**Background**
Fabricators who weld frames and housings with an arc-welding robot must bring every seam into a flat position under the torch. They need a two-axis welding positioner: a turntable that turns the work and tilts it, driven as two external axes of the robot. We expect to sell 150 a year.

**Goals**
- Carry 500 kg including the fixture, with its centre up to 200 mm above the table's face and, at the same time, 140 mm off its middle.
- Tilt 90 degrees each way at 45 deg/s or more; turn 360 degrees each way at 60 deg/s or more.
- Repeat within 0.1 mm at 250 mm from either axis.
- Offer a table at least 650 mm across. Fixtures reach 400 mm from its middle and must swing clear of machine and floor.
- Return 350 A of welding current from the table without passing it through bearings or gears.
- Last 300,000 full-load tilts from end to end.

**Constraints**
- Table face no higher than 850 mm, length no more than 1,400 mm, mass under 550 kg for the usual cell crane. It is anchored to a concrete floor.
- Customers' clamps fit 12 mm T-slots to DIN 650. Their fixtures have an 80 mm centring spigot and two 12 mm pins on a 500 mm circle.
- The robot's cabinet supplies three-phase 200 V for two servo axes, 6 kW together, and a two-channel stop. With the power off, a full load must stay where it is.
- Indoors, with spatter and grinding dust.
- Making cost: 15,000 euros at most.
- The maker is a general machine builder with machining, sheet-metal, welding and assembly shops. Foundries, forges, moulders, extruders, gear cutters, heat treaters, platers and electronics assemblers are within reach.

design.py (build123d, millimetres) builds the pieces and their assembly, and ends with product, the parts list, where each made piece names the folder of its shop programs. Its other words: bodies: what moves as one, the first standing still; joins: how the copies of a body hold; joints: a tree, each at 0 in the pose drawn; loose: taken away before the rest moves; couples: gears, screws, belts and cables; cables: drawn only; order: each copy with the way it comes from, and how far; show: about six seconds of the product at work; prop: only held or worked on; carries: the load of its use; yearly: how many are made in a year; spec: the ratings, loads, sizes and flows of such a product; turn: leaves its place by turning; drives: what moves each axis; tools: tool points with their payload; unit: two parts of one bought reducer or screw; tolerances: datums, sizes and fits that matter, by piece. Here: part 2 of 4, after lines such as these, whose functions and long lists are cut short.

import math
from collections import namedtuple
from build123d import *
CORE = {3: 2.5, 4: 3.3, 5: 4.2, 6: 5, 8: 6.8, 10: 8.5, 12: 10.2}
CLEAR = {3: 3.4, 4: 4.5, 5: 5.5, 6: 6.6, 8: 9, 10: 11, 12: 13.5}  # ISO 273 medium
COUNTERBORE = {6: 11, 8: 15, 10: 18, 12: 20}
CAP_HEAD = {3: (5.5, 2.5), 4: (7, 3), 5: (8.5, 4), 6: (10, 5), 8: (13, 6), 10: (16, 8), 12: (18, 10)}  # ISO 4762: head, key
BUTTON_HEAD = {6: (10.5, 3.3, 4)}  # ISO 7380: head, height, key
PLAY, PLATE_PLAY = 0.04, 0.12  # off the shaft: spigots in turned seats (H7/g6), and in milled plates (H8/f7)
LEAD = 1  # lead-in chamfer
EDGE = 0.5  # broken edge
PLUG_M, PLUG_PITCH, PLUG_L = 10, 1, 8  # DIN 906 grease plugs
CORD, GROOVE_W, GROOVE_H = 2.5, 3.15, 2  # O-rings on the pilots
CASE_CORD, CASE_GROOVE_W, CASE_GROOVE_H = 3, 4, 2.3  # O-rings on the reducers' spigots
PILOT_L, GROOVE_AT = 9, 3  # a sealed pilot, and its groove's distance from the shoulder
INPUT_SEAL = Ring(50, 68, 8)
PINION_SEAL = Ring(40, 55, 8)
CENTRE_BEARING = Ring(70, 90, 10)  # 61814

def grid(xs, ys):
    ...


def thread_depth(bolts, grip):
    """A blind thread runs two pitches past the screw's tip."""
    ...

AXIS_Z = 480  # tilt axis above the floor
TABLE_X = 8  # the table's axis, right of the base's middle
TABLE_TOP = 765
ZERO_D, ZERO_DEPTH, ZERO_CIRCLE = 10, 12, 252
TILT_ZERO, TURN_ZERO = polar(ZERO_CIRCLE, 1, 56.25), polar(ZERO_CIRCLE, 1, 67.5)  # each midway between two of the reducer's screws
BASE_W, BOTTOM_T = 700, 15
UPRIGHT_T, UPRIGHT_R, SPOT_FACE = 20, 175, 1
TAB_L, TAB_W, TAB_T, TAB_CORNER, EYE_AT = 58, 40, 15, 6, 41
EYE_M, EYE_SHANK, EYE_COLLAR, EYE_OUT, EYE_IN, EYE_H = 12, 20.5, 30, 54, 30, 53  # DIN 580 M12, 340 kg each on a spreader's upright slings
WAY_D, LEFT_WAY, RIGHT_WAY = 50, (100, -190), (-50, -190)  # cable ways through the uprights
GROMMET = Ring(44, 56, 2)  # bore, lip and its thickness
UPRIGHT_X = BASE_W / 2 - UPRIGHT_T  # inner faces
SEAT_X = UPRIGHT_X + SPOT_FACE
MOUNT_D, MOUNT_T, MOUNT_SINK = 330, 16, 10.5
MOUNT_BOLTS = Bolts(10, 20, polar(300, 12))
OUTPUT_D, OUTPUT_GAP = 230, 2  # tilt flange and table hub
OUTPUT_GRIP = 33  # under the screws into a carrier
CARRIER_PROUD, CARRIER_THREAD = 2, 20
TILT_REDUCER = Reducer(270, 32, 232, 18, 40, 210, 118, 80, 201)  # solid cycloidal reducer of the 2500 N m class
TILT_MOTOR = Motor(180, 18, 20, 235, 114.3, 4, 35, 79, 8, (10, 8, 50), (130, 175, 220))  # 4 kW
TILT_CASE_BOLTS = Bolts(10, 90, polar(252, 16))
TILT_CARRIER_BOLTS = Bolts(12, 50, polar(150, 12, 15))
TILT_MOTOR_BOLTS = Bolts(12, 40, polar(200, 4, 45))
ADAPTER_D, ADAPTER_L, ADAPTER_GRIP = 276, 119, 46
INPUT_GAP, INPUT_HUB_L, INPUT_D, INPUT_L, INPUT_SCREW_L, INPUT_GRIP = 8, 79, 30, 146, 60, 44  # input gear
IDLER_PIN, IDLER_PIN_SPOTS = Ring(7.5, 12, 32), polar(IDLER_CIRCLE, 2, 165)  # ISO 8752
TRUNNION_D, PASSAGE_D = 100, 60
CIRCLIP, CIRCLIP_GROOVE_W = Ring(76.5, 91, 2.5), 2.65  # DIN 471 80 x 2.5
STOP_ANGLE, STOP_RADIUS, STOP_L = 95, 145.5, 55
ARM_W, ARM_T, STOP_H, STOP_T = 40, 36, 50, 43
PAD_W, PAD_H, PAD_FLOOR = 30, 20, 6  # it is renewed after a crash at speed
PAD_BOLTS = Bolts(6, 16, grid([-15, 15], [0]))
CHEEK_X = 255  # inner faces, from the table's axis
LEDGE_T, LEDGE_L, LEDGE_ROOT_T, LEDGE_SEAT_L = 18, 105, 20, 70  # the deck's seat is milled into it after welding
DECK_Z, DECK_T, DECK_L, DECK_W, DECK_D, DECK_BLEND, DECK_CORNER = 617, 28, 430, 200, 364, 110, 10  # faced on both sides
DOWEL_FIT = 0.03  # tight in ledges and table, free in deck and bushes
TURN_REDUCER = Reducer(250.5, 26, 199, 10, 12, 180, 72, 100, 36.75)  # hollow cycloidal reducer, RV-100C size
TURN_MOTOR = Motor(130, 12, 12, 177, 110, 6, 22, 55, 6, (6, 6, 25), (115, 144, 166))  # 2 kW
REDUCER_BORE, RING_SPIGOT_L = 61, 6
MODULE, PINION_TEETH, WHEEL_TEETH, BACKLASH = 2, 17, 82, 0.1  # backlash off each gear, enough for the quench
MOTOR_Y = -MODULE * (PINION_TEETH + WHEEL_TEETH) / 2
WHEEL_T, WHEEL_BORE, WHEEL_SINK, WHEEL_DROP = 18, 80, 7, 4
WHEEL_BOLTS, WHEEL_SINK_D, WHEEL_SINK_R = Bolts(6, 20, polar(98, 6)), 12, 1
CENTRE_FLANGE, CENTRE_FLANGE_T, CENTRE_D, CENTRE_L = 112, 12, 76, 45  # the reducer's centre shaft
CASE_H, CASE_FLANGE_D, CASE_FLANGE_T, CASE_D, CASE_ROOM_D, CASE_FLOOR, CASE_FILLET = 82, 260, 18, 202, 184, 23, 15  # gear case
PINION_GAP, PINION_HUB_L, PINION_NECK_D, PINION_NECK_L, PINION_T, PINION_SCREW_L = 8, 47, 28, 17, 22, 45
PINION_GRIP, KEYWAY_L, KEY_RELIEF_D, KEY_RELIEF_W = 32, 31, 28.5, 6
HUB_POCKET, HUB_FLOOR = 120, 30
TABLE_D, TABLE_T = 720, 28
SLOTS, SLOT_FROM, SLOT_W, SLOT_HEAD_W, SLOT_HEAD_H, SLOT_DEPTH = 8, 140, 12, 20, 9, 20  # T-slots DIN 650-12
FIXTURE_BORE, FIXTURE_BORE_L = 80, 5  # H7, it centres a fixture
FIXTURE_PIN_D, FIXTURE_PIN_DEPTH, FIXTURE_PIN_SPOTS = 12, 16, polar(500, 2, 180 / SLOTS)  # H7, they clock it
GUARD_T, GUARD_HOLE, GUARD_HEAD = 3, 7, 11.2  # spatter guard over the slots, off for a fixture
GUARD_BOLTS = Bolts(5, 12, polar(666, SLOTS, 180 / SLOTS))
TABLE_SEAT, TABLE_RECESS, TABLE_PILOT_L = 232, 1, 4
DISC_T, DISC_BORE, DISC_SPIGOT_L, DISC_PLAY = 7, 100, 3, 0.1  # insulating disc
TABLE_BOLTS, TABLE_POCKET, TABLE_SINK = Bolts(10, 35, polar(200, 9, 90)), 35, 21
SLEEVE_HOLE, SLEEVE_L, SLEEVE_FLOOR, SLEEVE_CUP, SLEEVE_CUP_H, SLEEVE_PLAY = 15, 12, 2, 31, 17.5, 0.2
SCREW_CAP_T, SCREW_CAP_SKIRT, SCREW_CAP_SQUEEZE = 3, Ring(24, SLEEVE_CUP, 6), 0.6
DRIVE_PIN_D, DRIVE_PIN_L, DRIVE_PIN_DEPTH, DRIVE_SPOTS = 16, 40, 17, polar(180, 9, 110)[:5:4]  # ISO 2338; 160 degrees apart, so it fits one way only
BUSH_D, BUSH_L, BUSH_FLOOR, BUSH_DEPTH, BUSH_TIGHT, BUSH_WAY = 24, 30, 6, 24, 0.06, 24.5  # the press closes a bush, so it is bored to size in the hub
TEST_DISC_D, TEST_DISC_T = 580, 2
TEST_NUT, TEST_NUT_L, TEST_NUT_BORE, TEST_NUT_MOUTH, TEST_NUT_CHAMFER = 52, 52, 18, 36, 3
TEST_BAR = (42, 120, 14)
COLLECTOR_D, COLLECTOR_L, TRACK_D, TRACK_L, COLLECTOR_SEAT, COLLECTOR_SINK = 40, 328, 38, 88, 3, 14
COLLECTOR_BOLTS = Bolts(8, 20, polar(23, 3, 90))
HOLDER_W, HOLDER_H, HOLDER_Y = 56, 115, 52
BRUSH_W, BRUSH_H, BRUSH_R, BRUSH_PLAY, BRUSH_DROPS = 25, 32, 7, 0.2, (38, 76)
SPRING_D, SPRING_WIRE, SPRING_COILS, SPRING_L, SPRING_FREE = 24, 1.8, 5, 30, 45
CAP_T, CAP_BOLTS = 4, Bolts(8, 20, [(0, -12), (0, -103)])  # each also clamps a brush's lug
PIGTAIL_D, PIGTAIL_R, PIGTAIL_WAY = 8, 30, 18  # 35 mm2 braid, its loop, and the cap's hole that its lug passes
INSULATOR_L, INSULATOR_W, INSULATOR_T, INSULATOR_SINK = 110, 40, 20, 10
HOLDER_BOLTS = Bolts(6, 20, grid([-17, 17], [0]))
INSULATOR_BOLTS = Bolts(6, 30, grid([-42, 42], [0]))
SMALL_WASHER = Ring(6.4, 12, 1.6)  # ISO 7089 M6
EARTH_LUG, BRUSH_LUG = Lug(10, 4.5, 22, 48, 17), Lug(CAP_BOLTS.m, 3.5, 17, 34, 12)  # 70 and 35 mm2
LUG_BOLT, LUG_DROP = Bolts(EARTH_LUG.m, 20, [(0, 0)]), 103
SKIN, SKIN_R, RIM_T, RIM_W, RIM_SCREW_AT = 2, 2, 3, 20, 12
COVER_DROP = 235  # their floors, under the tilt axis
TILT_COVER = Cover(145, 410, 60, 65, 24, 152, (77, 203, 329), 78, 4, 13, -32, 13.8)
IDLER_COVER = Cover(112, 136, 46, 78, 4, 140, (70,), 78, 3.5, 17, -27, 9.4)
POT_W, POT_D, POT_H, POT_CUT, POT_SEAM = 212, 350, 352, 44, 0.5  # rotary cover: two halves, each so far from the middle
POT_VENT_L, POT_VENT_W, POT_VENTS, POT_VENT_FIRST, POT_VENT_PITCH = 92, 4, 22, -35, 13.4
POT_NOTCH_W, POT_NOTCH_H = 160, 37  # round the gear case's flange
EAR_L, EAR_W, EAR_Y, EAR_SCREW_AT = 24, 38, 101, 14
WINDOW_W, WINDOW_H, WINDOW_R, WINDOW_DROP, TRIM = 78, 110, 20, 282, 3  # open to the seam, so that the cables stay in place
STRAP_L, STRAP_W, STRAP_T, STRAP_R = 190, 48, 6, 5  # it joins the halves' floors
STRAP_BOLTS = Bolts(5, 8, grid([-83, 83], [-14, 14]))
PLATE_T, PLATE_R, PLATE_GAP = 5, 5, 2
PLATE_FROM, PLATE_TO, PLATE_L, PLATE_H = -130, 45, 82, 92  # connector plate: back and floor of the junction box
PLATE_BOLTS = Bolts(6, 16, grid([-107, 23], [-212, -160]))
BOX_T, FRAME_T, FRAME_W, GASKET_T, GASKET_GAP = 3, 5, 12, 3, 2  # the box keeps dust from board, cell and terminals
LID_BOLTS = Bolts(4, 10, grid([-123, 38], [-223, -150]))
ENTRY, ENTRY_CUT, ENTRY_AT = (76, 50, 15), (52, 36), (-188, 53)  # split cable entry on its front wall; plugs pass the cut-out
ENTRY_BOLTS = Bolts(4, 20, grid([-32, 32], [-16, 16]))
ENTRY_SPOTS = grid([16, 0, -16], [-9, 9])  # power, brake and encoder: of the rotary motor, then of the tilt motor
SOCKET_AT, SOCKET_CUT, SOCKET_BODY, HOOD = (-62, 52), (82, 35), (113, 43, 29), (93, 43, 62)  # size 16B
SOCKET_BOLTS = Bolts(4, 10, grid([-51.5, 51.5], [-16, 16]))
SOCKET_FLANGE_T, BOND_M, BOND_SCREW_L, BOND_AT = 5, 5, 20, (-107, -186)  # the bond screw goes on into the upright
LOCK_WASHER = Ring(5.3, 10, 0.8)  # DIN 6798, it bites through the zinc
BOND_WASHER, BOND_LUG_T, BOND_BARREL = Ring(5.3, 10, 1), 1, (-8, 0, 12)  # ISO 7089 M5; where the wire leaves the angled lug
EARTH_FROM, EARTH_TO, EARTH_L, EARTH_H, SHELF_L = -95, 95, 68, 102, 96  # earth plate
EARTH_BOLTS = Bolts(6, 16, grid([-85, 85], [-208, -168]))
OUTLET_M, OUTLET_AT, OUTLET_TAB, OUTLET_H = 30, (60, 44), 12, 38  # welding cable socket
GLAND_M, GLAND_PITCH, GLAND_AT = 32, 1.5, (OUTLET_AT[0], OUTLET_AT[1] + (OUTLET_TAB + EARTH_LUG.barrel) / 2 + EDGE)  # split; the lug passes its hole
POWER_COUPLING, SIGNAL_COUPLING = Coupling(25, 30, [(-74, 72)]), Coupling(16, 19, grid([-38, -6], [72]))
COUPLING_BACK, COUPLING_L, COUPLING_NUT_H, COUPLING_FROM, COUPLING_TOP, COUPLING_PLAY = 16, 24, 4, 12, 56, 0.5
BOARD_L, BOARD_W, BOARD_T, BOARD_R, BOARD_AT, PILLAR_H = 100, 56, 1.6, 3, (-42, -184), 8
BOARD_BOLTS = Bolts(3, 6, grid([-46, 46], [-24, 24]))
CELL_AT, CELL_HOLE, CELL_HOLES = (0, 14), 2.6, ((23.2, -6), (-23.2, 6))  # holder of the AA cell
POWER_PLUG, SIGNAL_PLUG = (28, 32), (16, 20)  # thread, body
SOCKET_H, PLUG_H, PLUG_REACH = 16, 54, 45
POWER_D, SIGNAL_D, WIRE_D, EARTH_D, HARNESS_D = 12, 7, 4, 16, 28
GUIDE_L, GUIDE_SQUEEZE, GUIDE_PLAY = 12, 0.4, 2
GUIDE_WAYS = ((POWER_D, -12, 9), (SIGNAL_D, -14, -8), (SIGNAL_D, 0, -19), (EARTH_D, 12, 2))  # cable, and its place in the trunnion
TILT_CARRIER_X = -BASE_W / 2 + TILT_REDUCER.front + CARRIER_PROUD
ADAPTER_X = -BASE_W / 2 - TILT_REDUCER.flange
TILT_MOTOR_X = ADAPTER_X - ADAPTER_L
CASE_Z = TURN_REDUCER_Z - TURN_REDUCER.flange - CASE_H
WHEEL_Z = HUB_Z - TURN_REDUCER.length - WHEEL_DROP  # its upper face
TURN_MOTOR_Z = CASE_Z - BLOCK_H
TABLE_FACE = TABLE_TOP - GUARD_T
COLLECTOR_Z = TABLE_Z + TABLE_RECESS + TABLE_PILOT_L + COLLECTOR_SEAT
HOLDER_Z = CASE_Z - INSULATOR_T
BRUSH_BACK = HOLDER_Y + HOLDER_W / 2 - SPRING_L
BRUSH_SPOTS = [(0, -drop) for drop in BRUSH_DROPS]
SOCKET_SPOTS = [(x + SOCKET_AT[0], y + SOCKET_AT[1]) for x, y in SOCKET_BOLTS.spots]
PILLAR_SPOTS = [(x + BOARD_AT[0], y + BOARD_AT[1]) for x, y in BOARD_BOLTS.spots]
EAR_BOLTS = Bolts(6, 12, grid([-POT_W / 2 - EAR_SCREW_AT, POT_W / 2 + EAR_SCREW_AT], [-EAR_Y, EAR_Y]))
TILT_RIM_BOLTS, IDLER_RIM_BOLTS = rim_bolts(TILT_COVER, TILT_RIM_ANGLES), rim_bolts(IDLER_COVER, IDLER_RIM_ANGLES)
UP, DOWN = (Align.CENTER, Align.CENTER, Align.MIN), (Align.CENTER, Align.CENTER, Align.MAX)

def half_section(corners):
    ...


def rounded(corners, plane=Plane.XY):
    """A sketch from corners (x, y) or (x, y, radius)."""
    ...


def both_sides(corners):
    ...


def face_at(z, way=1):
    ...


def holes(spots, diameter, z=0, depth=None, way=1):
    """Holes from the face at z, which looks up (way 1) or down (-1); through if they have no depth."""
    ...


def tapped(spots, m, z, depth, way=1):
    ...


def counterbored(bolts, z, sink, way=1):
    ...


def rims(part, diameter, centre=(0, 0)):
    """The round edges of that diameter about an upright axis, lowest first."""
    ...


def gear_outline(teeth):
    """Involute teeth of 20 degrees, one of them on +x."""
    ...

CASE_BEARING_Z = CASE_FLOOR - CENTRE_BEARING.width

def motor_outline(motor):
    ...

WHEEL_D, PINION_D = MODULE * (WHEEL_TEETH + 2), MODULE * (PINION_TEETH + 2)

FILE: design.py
def make_centre_wheel():
    with BuildPart() as wheel:
        extrude(gear_outline(WHEEL_TEETH), WHEEL_T, dir=(0, 0, 1))
        holes([(0, 0)], WHEEL_BORE)
        chamfer(rims(wheel, WHEEL_BORE)[0] + rims(wheel, WHEEL_BORE)[-1], EDGE)
        holes(WHEEL_BOLTS.spots, CLEAR[WHEEL_BOLTS.m])
        holes(WHEEL_BOLTS.spots, WHEEL_SINK_D, 0, WHEEL_SINK, -1)
        fillet([edge for spot in WHEEL_BOLTS.spots for edge in rims(wheel, WHEEL_SINK_D, spot)[-1]], WHEEL_SINK_R)
    return wheel.part


PINION_BORE_L, PINION_TEETH_Z = TURN_MOTOR.shaft_l - PINION_GAP, PINION_HUB_L + PINION_NECK_L
PINION_L, KEYWAY_TO = PINION_TEETH_Z + PINION_T, TURN_MOTOR.shaft / 2 + 2.8  # keyway DIN 6885
PINION = [(TURN_MOTOR.shaft, 0, EDGE), (PINION_SEAL.bore, 0, EDGE), (PINION_SEAL.bore, PINION_HUB_L, LEAD), (PINION_NECK_D, PINION_HUB_L), (PINION_NECK_D, PINION_TEETH_Z),
          (PINION_D, PINION_TEETH_Z), (PINION_D, PINION_L), (COUNTERBORE[TURN_MOTOR.end_m], PINION_L), (COUNTERBORE[TURN_MOTOR.end_m], PINION_BORE_L + PINION_GRIP),
          (CLEAR[TURN_MOTOR.end_m], PINION_BORE_L + PINION_GRIP), (CLEAR[TURN_MOTOR.end_m], PINION_BORE_L), (TURN_MOTOR.shaft, PINION_BORE_L),
          (TURN_MOTOR.shaft, KEYWAY_L + KEY_RELIEF_W), (KEY_RELIEF_D, KEYWAY_L + KEY_RELIEF_W), (KEY_RELIEF_D, KEYWAY_L), (TURN_MOTOR.shaft, KEYWAY_L)]


def make_pinion():
    with BuildPart() as pinion:
        revolve(half_section(PINION), Axis.Z)
        with BuildSketch(Plane.XY.offset(PINION_TEETH_Z)):
            Circle(PINION_D)
            add(gear_outline(PINION_TEETH), mode=Mode.SUBTRACT)
        extrude(amount=PINION_T, mode=Mode.SUBTRACT)
        Box(KEYWAY_TO, TURN_MOTOR.key[0], KEYWAY_L, align=(Align.MIN, Align.CENTER, Align.MIN), mode=Mode.SUBTRACT)
    return pinion.part


# ================================================================ Table
DISC_SPIGOT, SLEEVE_D, SLEEVE_CUP_D = HUB_POCKET - DISC_PLAY, SLEEVE_HOLE - SLEEVE_PLAY, TABLE_POCKET - SLEEVE_PLAY
INSULATING_DISC = [(DISC_BORE, -DISC_SPIGOT_L), (DISC_SPIGOT, -DISC_SPIGOT_L, EDGE), (DISC_SPIGOT, 0), (OUTPUT_D, 0), (OUTPUT_D, DISC_T), (DISC_SPIGOT, DISC_T),
                   (DISC_SPIGOT, DISC_T + DISC_SPIGOT_L, EDGE), (DISC_BORE, DISC_T + DISC_SPIGOT_L)]
INSULATING_SLEEVE = [(CLEAR[TABLE_BOLTS.m], -SLEEVE_L), (SLEEVE_D, -SLEEVE_L, EDGE), (SLEEVE_D, 0), (SLEEVE_CUP_D, 0, EDGE), (SLEEVE_CUP_D, SLEEVE_CUP_H),
                     (SLEEVE_CUP, SLEEVE_CUP_H, EDGE), (SLEEVE_CUP, SLEEVE_FLOOR), (CLEAR[TABLE_BOLTS.m], SLEEVE_FLOOR)]
INSULATING_BUSH = [(0, 0), (BUSH_D + BUSH_TIGHT, 0, LEAD), (BUSH_D + BUSH_TIGHT, BUSH_L), (DRIVE_PIN_D + DOWEL_FIT, BUSH_L, LEAD), (DRIVE_PIN_D + DOWEL_FIT, BUSH_FLOOR), (0, BUSH_FLOOR)]


def make_insulating_disc():
    """It centres the table on the hub and keeps the welding current from the reducer."""
    with BuildPart() as disc:
        revolve(half_section(INSULATING_DISC), Axis.Z)
        holes(TABLE_BOLTS.spots, SLEEVE_HOLE)
        holes(DRIVE_SPOTS, BUSH_WAY)
    return disc.part


def make_insulating_sleeve():
    """Its cup stands round the screw's head and washers."""
    with BuildPart() as sleeve:
        revolve(half_section(INSULATING_SLEEVE), Axis.Z)
    return sleeve.part


def make_insulating_bush():
    with BuildPart() as bush:
        revolve(half_section(INSULATING_BUSH), Axis.Z)
    return bush.part


GUARD_THREAD, GUARD_MOUTH = thread_depth(GUARD_BOLTS, GUARD_T), GUARD_BOLTS.m + 1


def make_table():
    with BuildPart() as table:
        Cylinder(TABLE_D / 2, TABLE_T, align=UP)
        chamfer(rims(table, TABLE_D)[0], LEAD)
        for width, height in ((SLOT_W, SLOT_DEPTH), (SLOT_HEAD_W, SLOT_HEAD_H)):
            with BuildSketch(Plane.XY.offset(TABLE_T - SLOT_DEPTH)):
                with PolarLocations(SLOT_FROM + TABLE_D / 4, SLOTS):
                    SlotCenterToCenter(TABLE_D / 2, width)
            extrude(amount=height, mode=Mode.SUBTRACT)
        holes([(0, 0)], TABLE_SEAT, 0, TABLE_RECESS, -1)
        holes([(0, 0)], HUB_POCKET, TABLE_RECESS, TABLE_PILOT_L, -1)
        holes([(0, 0)], TRACK_D, TABLE_RECESS + TABLE_PILOT_L, COLLECTOR_SEAT, -1)
        holes([(0, 0)], FIXTURE_BORE, TABLE_T, FIXTURE_BORE_L)
        chamfer(rims(table, HUB_POCKET)[0] + rims(table, TRACK_D)[0] + rims(table, FIXTURE_BORE)[-1], EDGE)
        holes(FIXTURE_PIN_SPOTS, FIXTURE_PIN_D, TABLE_T, FIXTURE_PIN_DEPTH)
        holes(TURN_ZERO, ZERO_D)
        holes(DRIVE_SPOTS, DRIVE_PIN_D - DOWEL_FIT, TABLE_RECESS, DRIVE_PIN_DEPTH, -1)
        holes(TABLE_BOLTS.spots, SLEEVE_HOLE)
        holes(TABLE_BOLTS.spots, TABLE_POCKET, TABLE_T, TABLE_SINK)
        counterbored(COLLECTOR_BOLTS, TABLE_T, COLLECTOR_SINK)
        holes(GUARD_BOLTS.spots, CORE[GUARD_BOLTS.m])
        holes(GUARD_BOLTS.spots, GUARD_BOLTS.m, TABLE_T, GUARD_THREAD)
        with Locations(*[(x, y, TABLE_T) for x, y in GUARD_BOLTS.spots]):
            CounterSinkHole(GUARD_BOLTS.m / 2, GUARD_MOUTH / 2, 1, 90)
    return table.part


def make_guard_sheet():
    with BuildPart() as guard:
        Cylinder(TABLE_D / 2, GUARD_T, align=UP)
        with Locations(*[(x, y, GUARD_T) for x, y in GUARD_BOLTS.spots]):
            CounterSinkHole(GUARD_HOLE / 2, GUARD_HEAD / 2, counter_sink_angle=90)
    return guard.part


# ================================================================ Welding return
COLLECTOR = [(0, -COLLECTOR_L), (TRACK_D, -COLLECTOR_L, LEAD), (TRACK_D, TRACK_L - COLLECTOR_L), (COLLECTOR_D, TRACK_L - COLLECTOR_L), (COLLECTOR_D, -COLLECTOR_SEAT - 1),
             (TRACK_D - PLAY, -COLLECTOR_SEAT - 1), (TRACK_D - PLAY, 0, LEAD), (0, 0)]
COLLECTOR_GRIP = TABLE_FACE - COLLECTOR_SINK - COLLECTOR_Z
COLLECTOR_THREAD = thread_depth(COLLECTOR_BOLTS, COLLECTOR_GRIP)


def make_collector():
    with BuildPart() as shaft:
        revolve(half_section(COLLECTOR), Axis.Z)
        tapped(COLLECTOR_BOLTS.spots, COLLECTOR_BOLTS.m, 0, COLLECTOR_THREAD)
    return shaft.part


HOLDER_TOP, HOLDER_SIDE = Rot(-90, 0, 0), Pos(-HOLDER_W / 2, -LUG_DROP, 0) * Rot(0, -90, 0)
HOLDER_THREAD, CAP_THREAD = thread_depth(HOLDER_BOLTS, INSULATOR_T - INSULATOR_SINK + SMALL_WASHER.width), thread_depth(CAP_BOLTS, CAP_T + BRUSH_LUG.palm)
LUG_THREAD = thread_depth(LUG_BOLT, EARTH_LUG.palm)


def brush_ways():
    with BuildSketch() as sketch:
        with Locations(*BRUSH_SPOTS):
            RectangleRounded(BRUSH_W + BRUSH_PLAY, BRUSH_H + BRUSH_PLAY, BRUSH_R)
    return sketch.sketch


def make_brush_holder():
    """Origin in the middle of its top; z points away from the collector."""
    with BuildPart() as holder:
        Box(HOLDER_W, HOLDER_H, HOLDER_W, align=(Align.CENTER, Align.MAX, Align.CENTER))
        extrude(brush_ways(), HOLDER_W, both=True, mode=Mode.SUBTRACT)
        tapped(CAP_BOLTS.spots, CAP_BOLTS.m, HOLDER_W / 2, CAP_THREAD)
        with Locations(HOLDER_TOP):
            tapped(HOLDER_BOLTS.spots, HOLDER_BOLTS.m, 0, HOLDER_THREAD)
        with Locations(HOLDER_SIDE):
            tapped(LUG_BOLT.spots, LUG_BOLT.m, 0, LUG_THREAD)
    return holder.part


def make_brush_cap():
    with BuildPart() as cap:
        with BuildSketch():
            RectangleRounded(HOLDER_W, HOLDER_H, CAP_T, align=(Align.CENTER, Align.MAX))
        extrude(amount=CAP_T)
        holes(CAP_BOLTS.spots, CLEAR[CAP_BOLTS.m])
        holes(BRUSH_SPOTS, PIGTAIL_WAY)
    return cap.part


def make_holder_insulator():
    with BuildPart() as block:
        Box(INSULATOR_L, INSULATOR_W, INSULATOR_T, align=UP)
        holes(HOLDER_BOLTS.spots + INSULATOR_BOLTS.spots, CLEAR[HOLDER_BOLTS.m])
        holes(HOLDER_BOLTS.spots, SMALL_WASHER.outside + 1, INSULATOR_T, INSULATOR_SINK)
    return block.part


def make_brush_spring():
    with BuildPart() as spring:
        Cylinder(SPRING_D / 2, SPRING_L, align=UP)
        Hole(SPRING_D / 2 - SPRING_WIRE)
    return spring.part


# ================================================================ Covers
# The side covers have their origin on the tilt axis, in the upright's outer face; z points outward.
def arch(radius, drop):
    with BuildSketch() as sketch:
        with BuildLine():
            Polyline((-radius, 0), (-radius, -drop), (radius, -drop), (radius, 0))
            CenterArc((0, 0), radius, 0, 180)
        make_face()
    return sketch.sketch


def cover_side(cover, inset=0):
    """The cover from the side, as (y, z), or the same a wall further in."""
    slant = math.atan2(cover.cut_h, cover.cut_l)
    floor, end, radius = inset - COVER_DROP, cover.length - inset, cover.bend_r - inset
    return [(floor, RIM_T), (floor, cover.length - cover.cut_l - inset * math.tan(slant / 2), radius),
            (cover.cut_h - COVER_DROP + inset * math.tan(math.pi / 4 - slant / 2), end, radius), (cover.radius, end), (cover.radius, RIM_T)]


def vent_spots(cover):
    return grid([cover.first - k * cover.pitch for k in range(cover.rows)], cover.columns)


def cover_shell(cover):
    with BuildPart() as shell:
        extrude(arch(cover.radius, COVER_DROP), cover.length, dir=(0, 0, 1))
        extrude(arch(cover.radius - SKIN, COVER_DROP), cover.length, dir=(0, 0, 1), mode=Mode.SUBTRACT)
        extrude(rounded(cover_side(cover), Plane.YZ), cover.radius, both=True, mode=Mode.INTERSECT)
        with BuildSketch(Plane.YZ):
            with Locations(*vent_spots(cover)):
                SlotOverall(cover.vent_l, cover.vent_w, rotation=90)
        extrude(amount=cover.radius, both=True, mode=Mode.SUBTRACT)
    return shell.part


def cover_end(cover, left, right, reach):
    """End wall, slope and floor in one; the floor is notched round the plate on the upright."""
    with BuildPart() as end:
        extrude(rounded(cover_side(cover), Plane.YZ), cover.radius, both=True)
        extrude(rounded(cover_side(cover, SKIN), Plane.YZ), cover.radius, both=True, mode=Mode.SUBTRACT)
        extrude(arch(cover.radius - SKIN, COVER_DROP), cover.length, dir=(0, 0, 1), mode=Mode.INTERSECT)
        with Locations(((left + right) / 2, -COVER_DROP, 0)):
            Box(right - left + 2 * PLATE_GAP, 4 * SKIN, reach + PLATE_GAP, align=UP, mode=Mode.SUBTRACT)
    return end.part


def rim_outline(cover):
    with BuildSketch() as sketch:
        add(arch(cover.radius + RIM_W, COVER_DROP))
        add(arch(cover.radius - SKIN, COVER_DROP), mode=Mode.SUBTRACT)
        with Locations((0, cover.rim_top)):
            Rectangle(2 * cover.radius, RIM_W, align=(Align.CENTER, Align.MIN), mode=Mode.SUBTRACT)  # flat under the eye bolt
    return sketch.sketch


def cover_rim(cover, bolts):
    with BuildPart() as rim:
        extrude(rim_outline(cover), RIM_T, dir=(0, 0, 1))
        holes(bolts.spots, CLEAR[bolts.m])
    return rim.part


def make_tilt_cover_shell():
    return cover_shell(TILT_COVER)


def make_tilt_cover_end():
    return cover_end(TILT_COVER, PLATE_FROM, PLATE_TO, PLATE_L)


def make_tilt_cover_rim():
    return cover_rim(TILT_COVER, TILT_RIM_BOLTS)


def make_idler_cover_shell():
    return cover_shell(IDLER_COVER)


def make_idler_cover_end():
    return cover_end(IDLER_COVER, EARTH_FROM, EARTH_TO, EARTH_L)


def make_idler_cover_rim():
    return cover_rim(IDLER_COVER, IDLER_RIM_BOLTS)


# The rotary cover has its origin on the table's axis, in the deck's underside.
def pot_outline(inset=0):
    x, y, cut, r = POT_W / 2 - inset, POT_D / 2 - inset, POT_CUT - inset * (2 - math.sqrt(2)), SKIN_R + SKIN - inset
    return rounded(both_sides([(x - cut, -y, r), (x, cut - y, r), (x, y - cut, r), (x - cut, y, r)]))


def pot_half(way):
    """The front (-1) or the rear (1) half, with two ears and a column of vents. Each draws off by itself through the U of its web."""
    wall, ear_z = POT_W / 2, -SKIN - SKIN_R
    with BuildPart() as half:
        extrude(pot_outline(), POT_H, dir=(0, 0, -1))
        extrude(pot_outline(SKIN), POT_H, dir=(0, 0, -1), mode=Mode.SUBTRACT)
        split(bisect_by=Plane((0, way * POT_SEAM, 0), z_dir=(0, way, 0)))
        Box(2 * POT_W, POT_NOTCH_W, POT_NOTCH_H, align=DOWN, mode=Mode.SUBTRACT)
        Box(2 * POT_W, 2 * EAR_Y + EAR_W + 2 * SKIN, SKIN - ear_z, align=DOWN, mode=Mode.SUBTRACT)  # bend relief
        for s in (1, -1):
            ear = [(s * wall, 2 * ear_z), (s * wall, -SKIN, SKIN_R), (s * (wall + EAR_L), -SKIN), (s * (wall + EAR_L), 0), (s * (wall - SKIN), 0, SKIN_R + SKIN), (s * (wall - SKIN), 2 * ear_z)]
            extrude(rounded(ear, Plane.XZ.offset(-way * EAR_Y)), EAR_W / 2, both=True)
        holes([(x, y) for x, y in EAR_BOLTS.spots if y * way > 0], CLEAR[EAR_BOLTS.m], 0, SKIN)
        with BuildSketch(Plane.XZ.offset(-way * POT_D / 2)):
            with Locations(*[(0, POT_VENT_FIRST - k * POT_VENT_PITCH) for k in range(POT_VENTS)]):
                SlotOverall(POT_VENT_L, POT_VENT_W)
        extrude(amount=SKIN, both=True, mode=Mode.SUBTRACT)
        if way > 0:
            with BuildSketch(Plane.YZ.offset(wall)):
                with Locations((0, -WINDOW_DROP)):
                    RectangleRounded(2 * WINDOW_W, WINDOW_H, WINDOW_R)
            extrude(amount=SKIN, both=True, mode=Mode.SUBTRACT)
    return half.part


def make_rotary_cover_front():
    return pot_half(-1)


def make_rotary_cover_rear():
    return pot_half(1)


FLOOR_SPOTS = [(x, y) for x, y in STRAP_BOLTS.spots if y > 0]


def make_rotary_cover_floor():
    with BuildPart() as floor:
        extrude(pot_outline(SKIN), SKIN, dir=(0, 0, 1))
        split(bisect_by=Plane((0, POT_SEAM, 0), z_dir=(0, 1, 0)))
        holes(FLOOR_SPOTS, CLEAR[STRAP_BOLTS.m])
    return floor.part


def make_cover_strap():
    with BuildPart() as strap:
        with BuildSketch():
            RectangleRounded(STRAP_L, STRAP_W, STRAP_R)
        extrude(amount=STRAP_T)
        holes(STRAP_BOLTS.spots, STRAP_BOLTS.m)
    return strap.part


# ================================================================ Junction box, earth plate and board
PLATE_TOP, SHELF_TOP, LEG_TOP = PLATE_H - COVER_DROP, EARTH_H - COVER_DROP, PLATE_T - COVER_DROP
PLATE_FLOOR = Plane(origin=(0, LEG_TOP, 0), x_dir=(1, 0, 0), z_dir=(0, 1, 0))  # its y points to the upright
PLATE_SHELF = PLATE_FLOOR.offset(EARTH_H - PLATE_T)
ENTRY_FACE = Plane(origin=(PLATE_TO, *ENTRY_AT), x_dir=(0, 1, 0), z_dir=(1, 0, 0))
FRAME_Z = PLATE_L - FRAME_T


def on_leg(spots):
    """Spots (across, out from the upright) in a leg's plane."""
    return [(x, -out) for x, out in spots]


def make_connector_plate():
    angle = [(PLATE_TOP, 0), (-COVER_DROP, 0, PLATE_R + PLATE_T), (-COVER_DROP, PLATE_L), (LEG_TOP, PLATE_L), (LEG_TOP, PLATE_T, PLATE_R), (PLATE_TOP, PLATE_T)]
    with BuildPart() as plate:
        extrude(rounded(angle, Plane.YZ.offset(PLATE_FROM)), PLATE_TO - PLATE_FROM, dir=(1, 0, 0))
        holes(PLATE_BOLTS.spots, CLEAR[PLATE_BOLTS.m])
        holes([BOND_AT], CLEAR[BOND_M])
        holes(PILLAR_SPOTS, BOARD_BOLTS.m)
        with Locations(PLATE_FLOOR):
            holes(on_leg(SOCKET_SPOTS), SOCKET_BOLTS.m, 0, PLATE_T)
            with Locations(*on_leg([SOCKET_AT])):
                Box(*SOCKET_CUT, PLATE_T, align=DOWN, mode=Mode.SUBTRACT)
    return plate.part


def box_outline(inset=0):
    """The junction box over its floor, or the same a wall further in."""
    left, right, top, radius = PLATE_FROM + inset, PLATE_TO - inset, PLATE_TOP - inset, 2 * BOX_T - inset
    return rounded([(left, LEG_TOP), (right, LEG_TOP), (right, top, radius), (left, top, radius)])


def box_opening():
    with BuildSketch() as sketch:
        with Locations(((PLATE_FROM + PLATE_TO) / 2, (LEG_TOP + PLATE_TOP) / 2)):
            RectangleRounded(PLATE_TO - PLATE_FROM - 2 * FRAME_W, PLATE_TOP - LEG_TOP - 2 * FRAME_W, PLATE_R)
    return sketch.sketch


def make_box_wall():
    """Sides and roof in one; origin as the connector plate's."""
    with BuildPart() as wall:
        extrude(Pos(0, 0, PLATE_T) * box_outline(), FRAME_Z - PLATE_T, dir=(0, 0, 1))
        fillet(wall.edges().filter_by(Axis.X).group_by(Axis.Y)[0].sort_by(Axis.Z)[0], PLATE_R)
        extrude(box_outline(BOX_T), FRAME_Z, dir=(0, 0, 1), mode=Mode.SUBTRACT)
        with Locations(ENTRY_FACE):
            Box(*ENTRY_CUT, BOX_T, align=DOWN, mode=Mode.SUBTRACT)
            holes(ENTRY_BOLTS.spots, ENTRY_BOLTS.m, 0, BOX_T)
    return wall.part


def box_front(thickness, hole, opening=True):
    with BuildPart() as front:
        extrude(box_outline(), thickness, dir=(0, 0, 1))
        if opening:
            extrude(box_opening(), thickness, mode=Mode.SUBTRACT)
        holes(LID_BOLTS.spots, hole)
    return front.part


def make_box_frame():
    return box_front(FRAME_T, LID_BOLTS.m)


def make_box_gasket():
    return box_front(GASKET_T, CLEAR[LID_BOLTS.m])


def make_box_lid():
    return box_front(BOX_T, CLEAR[LID_BOLTS.m], opening=False)


def make_earth_plate():
    """A channel: the cables that twist in the trunnion end on its shelf, and its floor carries the welding socket."""
    under = SHELF_TOP - PLATE_T
    channel = [(SHELF_TOP, SHELF_L), (SHELF_TOP, 0, PLATE_R + PLATE_T), (-COVER_DROP, 0, PLATE_R + PLATE_T), (-COVER_DROP, EARTH_L),
               (LEG_TOP, EARTH_L), (LEG_TOP, PLATE_T, PLATE_R), (under, PLATE_T, PLATE_R), (under, SHELF_L)]
    with BuildPart() as plate:
        extrude(rounded(channel, Plane.YZ.offset(EARTH_FROM)), EARTH_TO - EARTH_FROM, dir=(1, 0, 0))
        holes(EARTH_BOLTS.spots, CLEAR[EARTH_BOLTS.m])
        holes([RIGHT_WAY], GROMMET.outside + PLATE_GAP)
        with Locations(PLATE_FLOOR):
            holes(on_leg([OUTLET_AT]), OUTLET_M, 0, PLATE_T)
        with Locations(PLATE_SHELF):
            holes(on_leg([GLAND_AT]), GLAND_M, 0, PLATE_T)
            for size in (POWER_COUPLING, SIGNAL_COUPLING):
                holes(on_leg(size.spots), size.m + COUPLING_PLAY, 0, PLATE_T)
    return plate.part


def make_encoder_board():
    """It joins both encoders to the harness and carries the cell that keeps their count."""
    with BuildPart() as board:
        with BuildSketch():
            RectangleRounded(BOARD_L, BOARD_W, BOARD_R)
        extrude(amount=BOARD_T)
        holes(BOARD_BOLTS.spots, BOARD_BOLTS.m + 0.2)
        holes([(CELL_AT[0] + x, CELL_AT[1] + y) for x, y in CELL_HOLES], CELL_HOLE)
    return board.part


# ================================================================ Bought pieces
RUN = 0.1  # between the fixed and the moving part of a unit


def hexagon(across_flats, z=0):
    with BuildSketch(Plane.XY.offset(z)) as sketch:
        RegularPolygon(across_flats / 2, 6, major_radius=False)
    return sketch.sketch


def make_cap_screw(m, length):
    head, key = CAP_HEAD[m]
    with BuildPart() as screw:
        revolve(half_section([(0, -length), (m, -length, min(0.6, 0.12 * m)), (m, 0), (head, 0), (head, m, m / 10), (0, m)]), Axis.Z)
        extrude(hexagon(key, m), -0.55 * m, mode=Mode.SUBTRACT)
    return screw.part


def make_button_screw(m, length):
    head, height, key = BUTTON_HEAD[m]
    with BuildPart() as screw:
        with BuildSketch(Plane.XZ):
            with BuildLine():
                Polyline((key * 0.65, height), (0, height), (0, -length), (m / 2, -length), (m / 2, 0), (head / 2, 0), (head / 2, EDGE))
                RadiusArc((head / 2, EDGE), (key * 0.65, height), -m)
            make_face()
        revolve(axis=Axis.Z)
        extrude(hexagon(key, height), -0.35 * m, mode=Mode.SUBTRACT)
    return screw.part


def make_guard_screw():
    m, length = GUARD_BOLTS.m, GUARD_BOLTS.length
    with BuildPart() as screw:
        revolve(half_section([(0, -length), (m, -length, 0.6), (m, (m - GUARD_HEAD) / 2), (GUARD_HEAD, 0), (0, 0)]), Axis.Z)
        extrude(hexagon(3), -2, mode=Mode.SUBTRACT)
    return screw.part


def make_washer(size):
    with BuildPart() as washer:
        Cylinder(size.outside / 2, size.width, align=UP)
        Hole(size.bore / 2)
    return washer.part

def make_dowel(diameter, length):
    with BuildPart() as dowel:
        Cylinder(diameter / 2, length, align=UP)
        chamfer(dowel.edges().filter_by(GeomType.CIRCLE), diameter / 10)
    return dowel.part


def make_spring_pin():
    bore, outside, length = IDLER_PIN
    with BuildPart() as pin:
        revolve(half_section([(bore, -length), (outside, -length, LEAD), (outside, 0, LEAD), (bore, 0)]), Axis.Z)
        Box(outside, LEAD, length, align=(Align.MIN, Align.CENTER, Align.MAX), mode=Mode.SUBTRACT)
    return pin.part


def make_circlip():
    with BuildPart() as clip:
        add(make_washer(CIRCLIP))
        Box(CIRCLIP.outside, 2 * CIRCLIP.width, CIRCLIP.width, align=(Align.MIN, Align.CENTER, Align.MIN), mode=Mode.SUBTRACT)  # its eyes are left off
    return clip.part


def make_screw_cap():
    """It is pressed into the table's pocket, onto the sleeve's cup."""
    (bore, skirt, length), rim = SCREW_CAP_SKIRT, TABLE_POCKET + SCREW_CAP_SQUEEZE
    with BuildPart() as cap:
        revolve(half_section([(0, 0), (bore, 0), (bore, -length), (skirt, -length, LEAD), (skirt, 0), (rim, 0, EDGE), (rim, SCREW_CAP_T), (0, SCREW_CAP_T)]), Axis.Z)
    return cap.part


def make_grease_plug():
    with BuildPart() as plug:
        Cylinder(PLUG_M / 2, PLUG_L, align=DOWN)
        extrude(hexagon(5), -PLUG_L / 2, mode=Mode.SUBTRACT)
    return plug.part


def make_eye_bolt():
    with BuildPart() as eye:
        revolve(half_section([(0, -EYE_SHANK), (EYE_M, -EYE_SHANK, LEAD), (EYE_M, 0), (EYE_COLLAR, 0), (EYE_COLLAR, 4), (EYE_COLLAR / 2, 10), (0, 10)]), Axis.Z)
        with Locations(Pos(0, 0, EYE_H - EYE_OUT / 2 + 2) * Rot(0, 90, 0)):
            Torus((EYE_OUT + EYE_IN) / 4, (EYE_OUT - EYE_IN) / 4)
    return eye.part


def make_o_ring(bore, cord):
    with BuildPart() as ring:
        Torus((bore + cord) / 2, cord / 2)
    return ring.part


def make_lip_seal(size):
    """Its open side, which faces the grease, is at z = 0."""
    bore, outside, width = size
    with BuildPart() as seal:
        revolve(half_section([(outside, 0), (outside, width), (bore + 2, width), (bore + 2, 4), (bore, 3), (bore, 2), (bore + 2, 1), (bore + 6, 1), (bore + 6, width - 2),
                              (outside - 4, width - 2), (outside - 4, 0)]), Axis.Z)
    return seal.part


def bearing_ring(size, outer):
    """The inner ring carries the balls or rollers, which run in the outer ring's groove."""
    bore, outside, width = size
    wall, gap = (outside - bore) / 2, RUN * outer
    lands = [(bore + 0.4 * wall + gap, 0), (bore + 0.4 * wall + gap, 0.1 * width)]
    row = [(outside - 0.7 * wall + gap, 0.1 * width - gap / 2), (outside - 0.7 * wall + gap, 0.3 * width - gap / 2), (outside - 0.4 * wall + gap, 0.4 * width - gap / 2)]
    side = [(outside, 0, EDGE), (outside - 0.7 * wall + gap, 0), *row[1:]] if outer else [(bore, 0, EDGE), *lands, (row[0][0], lands[1][1]), *row[1:]]
    with BuildPart() as ring:
        revolve(half_section(side + [(c[0], width - c[1], *c[2:]) for c in reversed(side)]), Axis.Z)
    return ring.part


def case_grooves(reducer):
    """The middles of the O-ring grooves in a reducer's two spigots."""
    return (reducer.front / 2, -reducer.flange - reducer.rear / 2)


def pin_ring(reducer, gap):
    """Where the case's ring of pins stands between the carrier's two main bearings."""
    near, far = -CARRIER_THREAD / 2 - gap, gap - reducer.flange - 4
    return [(reducer.carrier + 2 * gap, near), (reducer.carrier - 20 + 2 * gap, near), (reducer.carrier - 20 + 2 * gap, far), (reducer.carrier + 2 * gap, far)]


def reducer_case(reducer, bolts):
    """Origin in the flange's face on the output side."""
    spigot, back = reducer.spigot - PLAY, -reducer.flange - reducer.rear
    with BuildPart() as case:
        revolve(half_section([(reducer.carrier + 2 * RUN, back), (spigot, back, LEAD), (spigot, -reducer.flange), (reducer.outside, -reducer.flange), (reducer.outside, 0), (spigot, 0),
                              (spigot, reducer.front, LEAD), (reducer.carrier + 2 * RUN, reducer.front), *pin_ring(reducer, RUN)]), Axis.Z)
        root = reducer.spigot - 2 * CASE_GROOVE_H
        for z in case_grooves(reducer):
            low, high = z - CASE_GROOVE_W / 2, z + CASE_GROOVE_W / 2
            revolve(half_section([(root, low), (reducer.spigot, low), (reducer.spigot, high), (root, high)]), Axis.Z, mode=Mode.SUBTRACT)
        holes(bolts.spots, CLEAR[bolts.m])
    return case.part


def reducer_carrier(reducer, bolts, bore):
    """The output, with the cranks and cycloid discs that it carries. bore: its steps (diameter, depth from the back)."""
    face = reducer.front + CARRIER_PROUD
    back = face - reducer.length
    with BuildPart() as carrier:
        revolve(half_section([(0, face), (reducer.carrier, face, LEAD), *pin_ring(reducer, 0), (reducer.carrier, back, LEAD), (0, back)]), Axis.Z)
        for diameter, depth in bore:
            holes([(0, 0)], diameter, back, depth, -1)
        holes([(0, 0)], reducer.pilot, face, PILOT_L + 1)
        chamfer(rims(carrier, reducer.pilot)[-1], LEAD)
        holes(bolts.spots, bolts.m, face, CARRIER_THREAD)
    return carrier.part


INPUT_BORE_L = TILT_MOTOR.shaft_l - INPUT_GAP
INPUT_HUB_IN = TILT_MOTOR_X + INPUT_GAP + INPUT_HUB_L - TILT_CARRIER_X + TILT_REDUCER.length  # how far the hub stands in the carrier
TILT_BORE = ((INPUT_SEAL.bore + 2, INPUT_HUB_IN + 1), (INPUT_D + 2 * RUN, TILT_REDUCER.length))
TURN_BORE = ((CENTRE_FLANGE + 2, CENTRE_FLANGE_T - WHEEL_DROP + 1), (CENTRE_D + 2 * RUN, CENTRE_L - WHEEL_DROP + RUN), (REDUCER_BORE, TURN_REDUCER.length))


def make_input_gear():
    m, (key_w, key_h, _) = TILT_MOTOR.end_m, TILT_MOTOR.key
    with BuildPart() as gear:
        revolve(half_section([(TILT_MOTOR.shaft, 0, EDGE), (INPUT_SEAL.bore, 0), (INPUT_SEAL.bore, INPUT_HUB_L, LEAD), (INPUT_D, INPUT_HUB_L), (INPUT_D, INPUT_L, LEAD), (COUNTERBORE[m], INPUT_L),
                              (COUNTERBORE[m], INPUT_BORE_L + INPUT_GRIP), (CLEAR[m], INPUT_BORE_L + INPUT_GRIP), (CLEAR[m], INPUT_BORE_L), (TILT_MOTOR.shaft, INPUT_BORE_L)]), Axis.Z)
        Box(TILT_MOTOR.shaft / 2 + key_h / 2, key_w, INPUT_BORE_L, align=(Align.MIN, Align.CENTER, Align.MIN), mode=Mode.SUBTRACT)
    return gear.part


def make_centre_shaft():
    """Its small gear drives the cranks; origin in the face that takes the wheel."""
    shoulder, end = CASE_Z + CASE_FLOOR - WHEEL_Z, CASE_Z + CASE_BEARING_Z - WHEEL_Z
    with BuildPart() as shaft:
        revolve(half_section([(REDUCER_BORE, end), (CENTRE_BEARING.bore, end, EDGE), (CENTRE_BEARING.bore, shoulder), (CENTRE_BEARING.bore + 4, shoulder), (CENTRE_BEARING.bore + 4, -WHEEL_T),
                              (WHEEL_BORE - 0.02, -WHEEL_T, EDGE), (WHEEL_BORE - 0.02, 0), (CENTRE_FLANGE, 0), (CENTRE_FLANGE, CENTRE_FLANGE_T), (CENTRE_D, CENTRE_FLANGE_T),
                              (CENTRE_D, CENTRE_L), (REDUCER_BORE, CENTRE_L)]), Axis.Z)
        holes(WHEEL_BOLTS.spots, WHEEL_BOLTS.m)
    return shaft.part


def rotor_section(motor, gap):
    """Front journal, magnets, brake disc and encoder hub, from the mounting face back."""
    d, core, length = motor.shaft + 2 * gap, 0.45 * motor.square + 2 * gap, motor.length
    steps = [(core, 0.15, 0.58), (core + 10, 0.68, 0.72), (d + 8, 0.88, 0.92)]
    corners = [c for wide, a, b in steps for c in ((d, gap - a * length), (wide, gap - a * length), (wide, -gap - b * length), (d, -gap - b * length))]
    return corners[:-1] + [(0, corners[-1][1])]


def motor_sockets(motor):
    """Power, brake and encoder sockets, on the +y side."""
    return [Pos(0, motor.square / 2, -z) * Rot(-90, 0, 0) for z in motor.sockets]


def motor_case(motor, bolts):
    """Origin in the mounting face; the shaft points to +z."""
    encoder_l = 0.16 * motor.length
    with BuildPart() as case:
        extrude(motor_outline(motor), motor.flange, dir=(0, 0, -1))
        with BuildSketch() as body:
            Rectangle(motor.square, motor.square)
            chamfer(body.vertices(), 0.3 * motor.square)
        extrude(amount=encoder_l - motor.length)
        Cylinder(0.42 * motor.square, motor.length, align=DOWN)
        Cylinder((motor.pilot - PLAY) / 2, motor.pilot_l, align=UP)
        for place, (thread, _) in zip(motor_sockets(motor), (POWER_PLUG, SIGNAL_PLUG, SIGNAL_PLUG)):
            with Locations(place):
                Box(thread + 4, thread + 4, 0.2 * motor.square, align=DOWN)
                Cylinder(thread / 2, SOCKET_H, align=UP)
        revolve(half_section([(0, motor.pilot_l), (motor.shaft + 2 * RUN, motor.pilot_l), *rotor_section(motor, RUN)]), Axis.Z, mode=Mode.SUBTRACT)
        holes(bolts.spots, CLEAR[bolts.m], 0, motor.flange)
    return case.part


def key_place(motor):
    return Pos(motor.shaft / 2 - 0.6 * motor.key[1], 0, INPUT_GAP + 3 + motor.key[2] / 2) * Rot(0, 90, 0)


def make_key(motor):
    width, height, length = motor.key
    with BuildPart() as key:
        with BuildSketch():
            SlotOverall(length, width)
        extrude(amount=height)
    return key.part


def motor_shaft(motor):
    with BuildPart() as shaft:
        revolve(half_section([(0, motor.shaft_l), (motor.shaft, motor.shaft_l, LEAD), *rotor_section(motor, 0)]), Axis.Z)
        holes([(0, 0)], motor.end_m, motor.shaft_l, 3 * motor.end_m)
        add(key_place(motor) * make_key(motor), mode=Mode.SUBTRACT)
    return shaft.part


def make_motor_plug(size):
    """An angled plug; its cable leaves toward +x."""
    thread, body = size
    with BuildPart() as plug:
        revolve(half_section([(thread, 4), (body, 4), (body, 20), (body - 4, 20), (body - 4, PLUG_H + body / 2 - 2, 2), (0, PLUG_H + body / 2 - 2), (0, SOCKET_H), (thread, SOCKET_H)]), Axis.Z)
        with Locations(Pos(0, 0, PLUG_H) * Rot(0, 90, 0)):
            Cylinder(body / 2 - 4, PLUG_REACH, align=UP)
    return plug.part


def make_stop_pad():
    with BuildPart() as pad:
        Box(STOP_L, PAD_W, PAD_H, align=UP)
        counterbored(PAD_BOLTS, PAD_H, PAD_H - PAD_FLOOR)
    return pad.part


def make_brush():
    """Origin on the collector's axis, to which it is bedded."""
    with BuildPart() as brush:
        Box(BRUSH_W, BRUSH_H, BRUSH_BACK, align=UP)
        fillet(brush.edges().filter_by(Axis.Z), BRUSH_R)
        Cylinder(TRACK_D / 2, 2 * BRUSH_H, rotation=(90, 0, 0), mode=Mode.SUBTRACT)
    return brush.part


def lug_mouth(size):
    return (0, -size.length, size.barrel / 2 + EDGE)


def make_lug(size):
    """Its barrel points to -y."""
    with BuildPart() as lug:
        with BuildSketch():
            with Locations((0, -size.width / 4)):
                RectangleRounded(size.width, 1.5 * size.width, 5)
        extrude(amount=size.palm)
        with Locations(Pos(*lug_mouth(size)) * Rot(-90, 0, 0)):
            Cylinder(size.barrel / 2, size.length - size.width + 4, align=UP)
        Hole(size.m / 2 + 0.25)
    return lug.part


def make_bond_lug():
    x, y, top = BOND_BARREL
    with BuildPart() as lug:
        Cylinder(BOND_WASHER.outside / 2, BOND_LUG_T, align=UP)
        Box(-x, WIRE_D, BOND_LUG_T, align=(Align.MAX, Align.CENTER, Align.MIN))
        with Locations((x, y, 0)):
            Cylinder(WIRE_D / 2 + EDGE, top, align=UP)
        Hole(BOND_WASHER.bore / 2)
    return lug.part


def make_welding_socket():
    """It goes into its plate from below, and a nut on top locks it; the brass tab inside takes the lug."""
    with BuildPart() as socket:
        revolve(half_section([(13, -14), (OUTLET_M + 8, -14, 2), (OUTLET_M + 8, 0), (OUTLET_M, 0), (OUTLET_M, 24), (0, 24), (0, 16), (13, 16)]), Axis.Z)
        with Locations((0, 0, 24)):
            Box(EARTH_LUG.width, OUTLET_TAB, OUTLET_H - 24 + EARTH_LUG.width / 2, align=UP)
        with Locations(Pos(0, 0, OUTLET_H) * Rot(90, 0, 0)):
            Hole(LUG_BOLT.m / 2)
    return socket.part


def make_lock_nut(m, across_flats, height):
    with BuildPart() as nut:
        extrude(hexagon(across_flats), height)
        Hole(m / 2)
    return nut.part


def make_gland():
    """Its two halves close round the cable; they are drawn as one."""
    with BuildPart() as gland:
        revolve(half_section([(0, -8), (GLAND_M, -8), (GLAND_M, 0), (GLAND_M + 2, 0), (GLAND_M + 2, 24, 2), (0, 24)]), Axis.Z)
        for z, height in ((0, 4), (8, 10)):
            extrude(hexagon(GLAND_M + 4, z), height)
        Hole(EARTH_D / 2)
    return gland.part


def make_shelf_socket(size):
    """It goes in from below with its lead on it; origin in the shelf's underside."""
    m = size.m
    with BuildPart() as socket:
        revolve(half_section([(0, -COUPLING_BACK), (m - 4, -COUPLING_BACK, LEAD), (m - 4, 0), (m, 0), (m, COUPLING_L, EDGE), (0, COUPLING_L)]), Axis.Z)
        extrude(hexagon(size.nut), -COUPLING_NUT_H)
    return socket.part


def make_shelf_plug(size):
    """A straight plug; origin as its socket's."""
    m, collar = size.m, COUPLING_L + 6
    with BuildPart() as plug:
        revolve(half_section([(m, COUPLING_FROM), (m + 5, COUPLING_FROM, EDGE), (m + 5, collar, EDGE), (m, collar), (m, COUPLING_TOP, 3), (0, COUPLING_TOP), (0, COUPLING_L), (m, COUPLING_L)]), Axis.Z)
    return plug.part


def make_cable_entry():
    """A frame whose halves close round six slit grommets; drawn as one."""
    with BuildPart() as entry:
        Box(*ENTRY, align=UP)
        fillet(entry.edges().filter_by(Axis.Z), ENTRY_BOLTS.m)
        holes(ENTRY_BOLTS.spots, CLEAR[ENTRY_BOLTS.m])
        for spot, diameter in zip(ENTRY_SPOTS, 2 * (POWER_D, SIGNAL_D, SIGNAL_D)):
            holes([spot], diameter)
    return entry.part


def make_harness_socket():
    """Bulkhead housing with its insert; the flange lies on z = 0, the hood comes from below."""
    with BuildPart() as socket:
        Box(*SOCKET_BODY[:2], SOCKET_FLANGE_T, align=DOWN)
        Box(HOOD[0] - 4, HOOD[1] - 6, SOCKET_BODY[2], align=DOWN)
        with Locations((0, 0, 2 - SOCKET_BODY[2])):
            Box(HOOD[0] - 2.8, HOOD[1] - 6, 2, align=DOWN)  # the bead that the hood's levers catch
        Box(SOCKET_CUT[0] - 4, SOCKET_CUT[1] - 4, 18, align=UP)
        holes(SOCKET_BOLTS.spots, CLEAR[SOCKET_BOLTS.m])
    return socket.part


HOOD_LAP, HOOD_NECK, HOOD_AXIS = 14, 24, 26


def make_harness_plug():
    """Side-entry hood; its cable leaves toward +x."""
    with BuildPart() as hood:
        with Locations((0, 0, HOOD_LAP)):
            Box(*HOOD, align=DOWN)
        fillet(hood.edges().group_by(Axis.Z)[0], 5)
        Box(HOOD[0] - 2.6, HOOD[1] - 5.8, 2.1, align=UP, mode=Mode.SUBTRACT)
        Box(HOOD[0] - 3.8, HOOD[1] - 5.8, HOOD_LAP, align=UP, mode=Mode.SUBTRACT)
        with Locations(Pos(0, 0, -HOOD_AXIS) * Rot(0, 90, 0)):
            Cylinder(HARNESS_D / 2 + 4, HOOD[0] / 2 + HOOD_NECK, align=UP)
    return hood.part


def make_pillar():
    m = BOARD_BOLTS.m
    with BuildPart() as pillar:
        extrude(hexagon(5.5), PILLAR_H)
        Cylinder(m / 2, PLATE_T - EDGE, align=DOWN)
        holes([(0, 0)], m, PILLAR_H, PILLAR_H - 2)
    return pillar.part


def make_cable_guide():
    """A slit rubber insert at the trunnion's mouth. It only parts the cables: all four turn and slide in it, so that the tilt twists each over 600 mm or more."""
    with BuildPart() as guide:
        Cylinder(PASSAGE_D / 2 + GUIDE_SQUEEZE, GUIDE_L, align=UP)
        for diameter, x, y in GUIDE_WAYS:
            holes([(x, y)], diameter + GUIDE_PLAY)  # the slits to the rim are left off
    return guide.part


def make_grommet():
    """Origin in the upright's outer face; z points outward."""
    bore, lip, lip_t = GROMMET
    with BuildPart() as grommet:
        revolve(half_section([(bore, lip_t, LEAD), (lip, lip_t), (lip, 0), (WAY_D, 0), (WAY_D, -UPRIGHT_T), (lip, -UPRIGHT_T), (lip, -UPRIGHT_T - lip_t), (bore, -UPRIGHT_T - lip_t, LEAD)]), Axis.Z)
    return grommet.part


def make_edge_trim():
    """It grips the edge of the rotary cover's window; z = 0 is the middle of the sheet."""
    with BuildPart() as trim:
        for grow, height, mode in ((TRIM, SKIN + TRIM, Mode.ADD), (2 * TRIM, SKIN, Mode.SUBTRACT), (0, SKIN, Mode.ADD), (-TRIM, SKIN + TRIM, Mode.SUBTRACT)):
            with BuildSketch():
                RectangleRounded(2 * (WINDOW_W + grow), WINDOW_H + 2 * grow, WINDOW_R + grow)
            extrude(amount=height / 2, both=True, mode=mode)
        split(bisect_by=Plane.YZ.offset(POT_SEAM))
    return trim.part


# ================================================================ Test pieces
def make_test_disc():
    with BuildPart() as disc:
        Cylinder(TEST_DISC_D / 2, TEST_DISC_T, align=UP)
    return disc.part


def make_test_nut():
    corners = TEST_NUT / math.cos(math.radians(30)) + EDGE
    with BuildPart() as nut:
        revolve(half_section([(0, 0), (corners, 0, TEST_NUT_CHAMFER), (corners, TEST_NUT_L, TEST_NUT_CHAMFER), (0, TEST_NUT_L)]), Axis.Z)
        extrude(hexagon(TEST_NUT), TEST_NUT_L, mode=Mode.INTERSECT)
        with Locations((0, 0, TEST_NUT_L)):
            CounterSinkHole(TEST_NUT_BORE / 2, TEST_NUT_MOUTH / 2, counter_sink_angle=90)
    return nut.part


def make_test_bar():
    with BuildPart() as bar:
        Box(*TEST_BAR, align=UP)
    return bar.part


# ================================================================ Places
FLIP = Rot(180, 0, 0)


def on_tilt(x, way=1):
    """A frame on the tilt axis: z along +x (way 1) or -x, y up."""
    return Plane(origin=(x, 0, AXIS_Z), x_dir=(0, way, 0), z_dir=(way, 0, 0)).location


def on_turn(z, y=0):
    return Pos(TABLE_X, y, z)


def on_test_disc(x, y, angle):
    return on_turn(TABLE_TOP + TEST_DISC_T) * Pos(x, y) * Rot(0, 0, angle)


def spread(frame, spots, z=0, way=1):
    """Places for screws whose heads lie on the face at z, which looks up (way 1) or down (-1)."""
    return [frame * Pos(x, y) * face_at(z, way).location for x, y in spots]


def groove_middle(z, way):
    return z + way * (GROOVE_AT + GROOVE_W / 2)


LEFT_FACE, RIGHT_FACE = on_tilt(-BASE_W / 2, -1), on_tilt(BASE_W / 2)
TILT_CASE, TILT_OUTPUT, TILT_ADAPTER_AT = on_tilt(-BASE_W / 2), on_tilt(TILT_CARRIER_X), on_tilt(ADAPTER_X, -1)
TILT_MOTOR_AT = on_tilt(TILT_MOTOR_X) * Rot(0, 0, 180)  # sockets downward
TURN_MOTOR_AT = on_turn(TURN_MOTOR_Z, MOTOR_Y)  # sockets to the back
TURN_ROTOR_AT = TURN_MOTOR_AT * Rot(0, 0, 90)  # a tooth of the pinion faces the wheel
LEFT_CHEEK_AT, RIGHT_CHEEK_AT = on_tilt(TABLE_X - CHEEK_X, -1), on_tilt(TABLE_X + CHEEK_X)
HOLDER_AT = Plane(origin=(TABLE_X, HOLDER_Y, HOLDER_Z), x_dir=(-1, 0, 0), z_dir=(0, 1, 0)).location
HOLDER_LUG = HOLDER_AT * HOLDER_SIDE
SOCKET_PLACE = LEFT_FACE * PLATE_FLOOR.location * Pos(*on_leg([SOCKET_AT])[0], -PLATE_T)
HOOD_PLACE = SOCKET_PLACE * Pos(0, 0, -SOCKET_BODY[2])
CABINET_PLUG = Pos(250, 290, HOOD[1] / 2) * Rot(90, 0, 0)  # on the floor, behind the base
BOND_PLACE = LEFT_FACE * Pos(*BOND_AT, PLATE_T + LOCK_WASHER.width)
ENTRY_PLACE, LID_PLACE = LEFT_FACE * ENTRY_FACE.location, LEFT_FACE * Pos(0, 0, PLATE_L + GASKET_GAP)
OUTLET_PLACE = RIGHT_FACE * PLATE_FLOOR.location * Pos(*on_leg([OUTLET_AT])[0], -PLATE_T)
OUTLET_LUG = OUTLET_PLACE * Pos(0, -OUTLET_TAB / 2, OUTLET_H) * Rot(90, 0, 0) * Rot(0, 0, 180)
GLAND_PLACE = RIGHT_FACE * PLATE_SHELF.location * Pos(*on_leg([GLAND_AT])[0])
POWER_PLACE, *SIGNAL_PLACES = spread(RIGHT_FACE * PLATE_SHELF.location, on_leg(POWER_COUPLING.spots + SIGNAL_COUPLING.spots), -PLATE_T)
BOARD_PLACE = LEFT_FACE * Pos(*BOARD_AT, PLATE_T + PILLAR_H)
TILT_PLUGS = [TILT_MOTOR_AT * s for s in motor_sockets(TILT_MOTOR)]
TURN_PLUGS = [TURN_MOTOR_AT * s for s in motor_sockets(TURN_MOTOR)]
TAB_PLACES = [Rot(0, 0, a) * Pos(BASE_W / 2, 0, AXIS_Z + UPRIGHT_R - TAB_T) for a in (180, 0)]
PAD_SEATS = {s: Plane(origin=(-s * (ARM_W / 2 + PAD_H), STOP_RADIUS, PAD_W / 2 - STOP_T), x_dir=(0, s, 0), z_dir=(s, 0, 0)) for s in (1, -1)}
STOP_PLACES = [on_tilt(UPRIGHT_X) * Rot(0, 0, s * STOP_ANGLE) * seat.location for s, seat in PAD_SEATS.items()]
IDLER_AT = on_tilt(SEAT_X, -1)
SLEEVE_PLACES = spread(on_turn(TABLE_FACE), TABLE_BOLTS.spots, -TABLE_SINK)
CRADLE_ENDS = [on_turn(DECK_Z - LEDGE_T) * Rot(0, 0, a) for a in (180, 0)]
BRUSH_PLACES = spread(HOLDER_AT, BRUSH_SPOTS, -HOLDER_Y)
BRUSH_LUGS = [place * Rot(0, 0, 90) for place in spread(HOLDER_AT, CAP_BOLTS.spots, HOLDER_W / 2 + CAP_T)]

# Every set of socket screws, by its name
Screws = namedtuple("Screws", "body standard m length places")
SCREW_SHAPES = {"ISO4762": make_cap_screw, "ISO7380": make_button_screw}


def screws(body, bolts, frame, z=0, way=1, spots=None, standard="ISO4762"):
    return Screws(body, standard, bolts.m, bolts.length, spread(frame, spots or bolts.spots, z, way))


SCREWS = {
    "Tilt housing screw": screws("base", MOUNT_BOLTS, on_tilt(-SEAT_X), MOUNT_T - MOUNT_SINK),
    "Tilt case screw": screws("base", TILT_CASE_BOLTS, TILT_ADAPTER_AT, ADAPTER_GRIP),
    "Tilt carrier screw": screws("cradle", TILT_CARRIER_BOLTS, TILT_OUTPUT, OUTPUT_GRIP),
    "Tilt motor screw": screws("base", TILT_MOTOR_BOLTS, TILT_MOTOR_AT, -TILT_MOTOR.flange, -1),
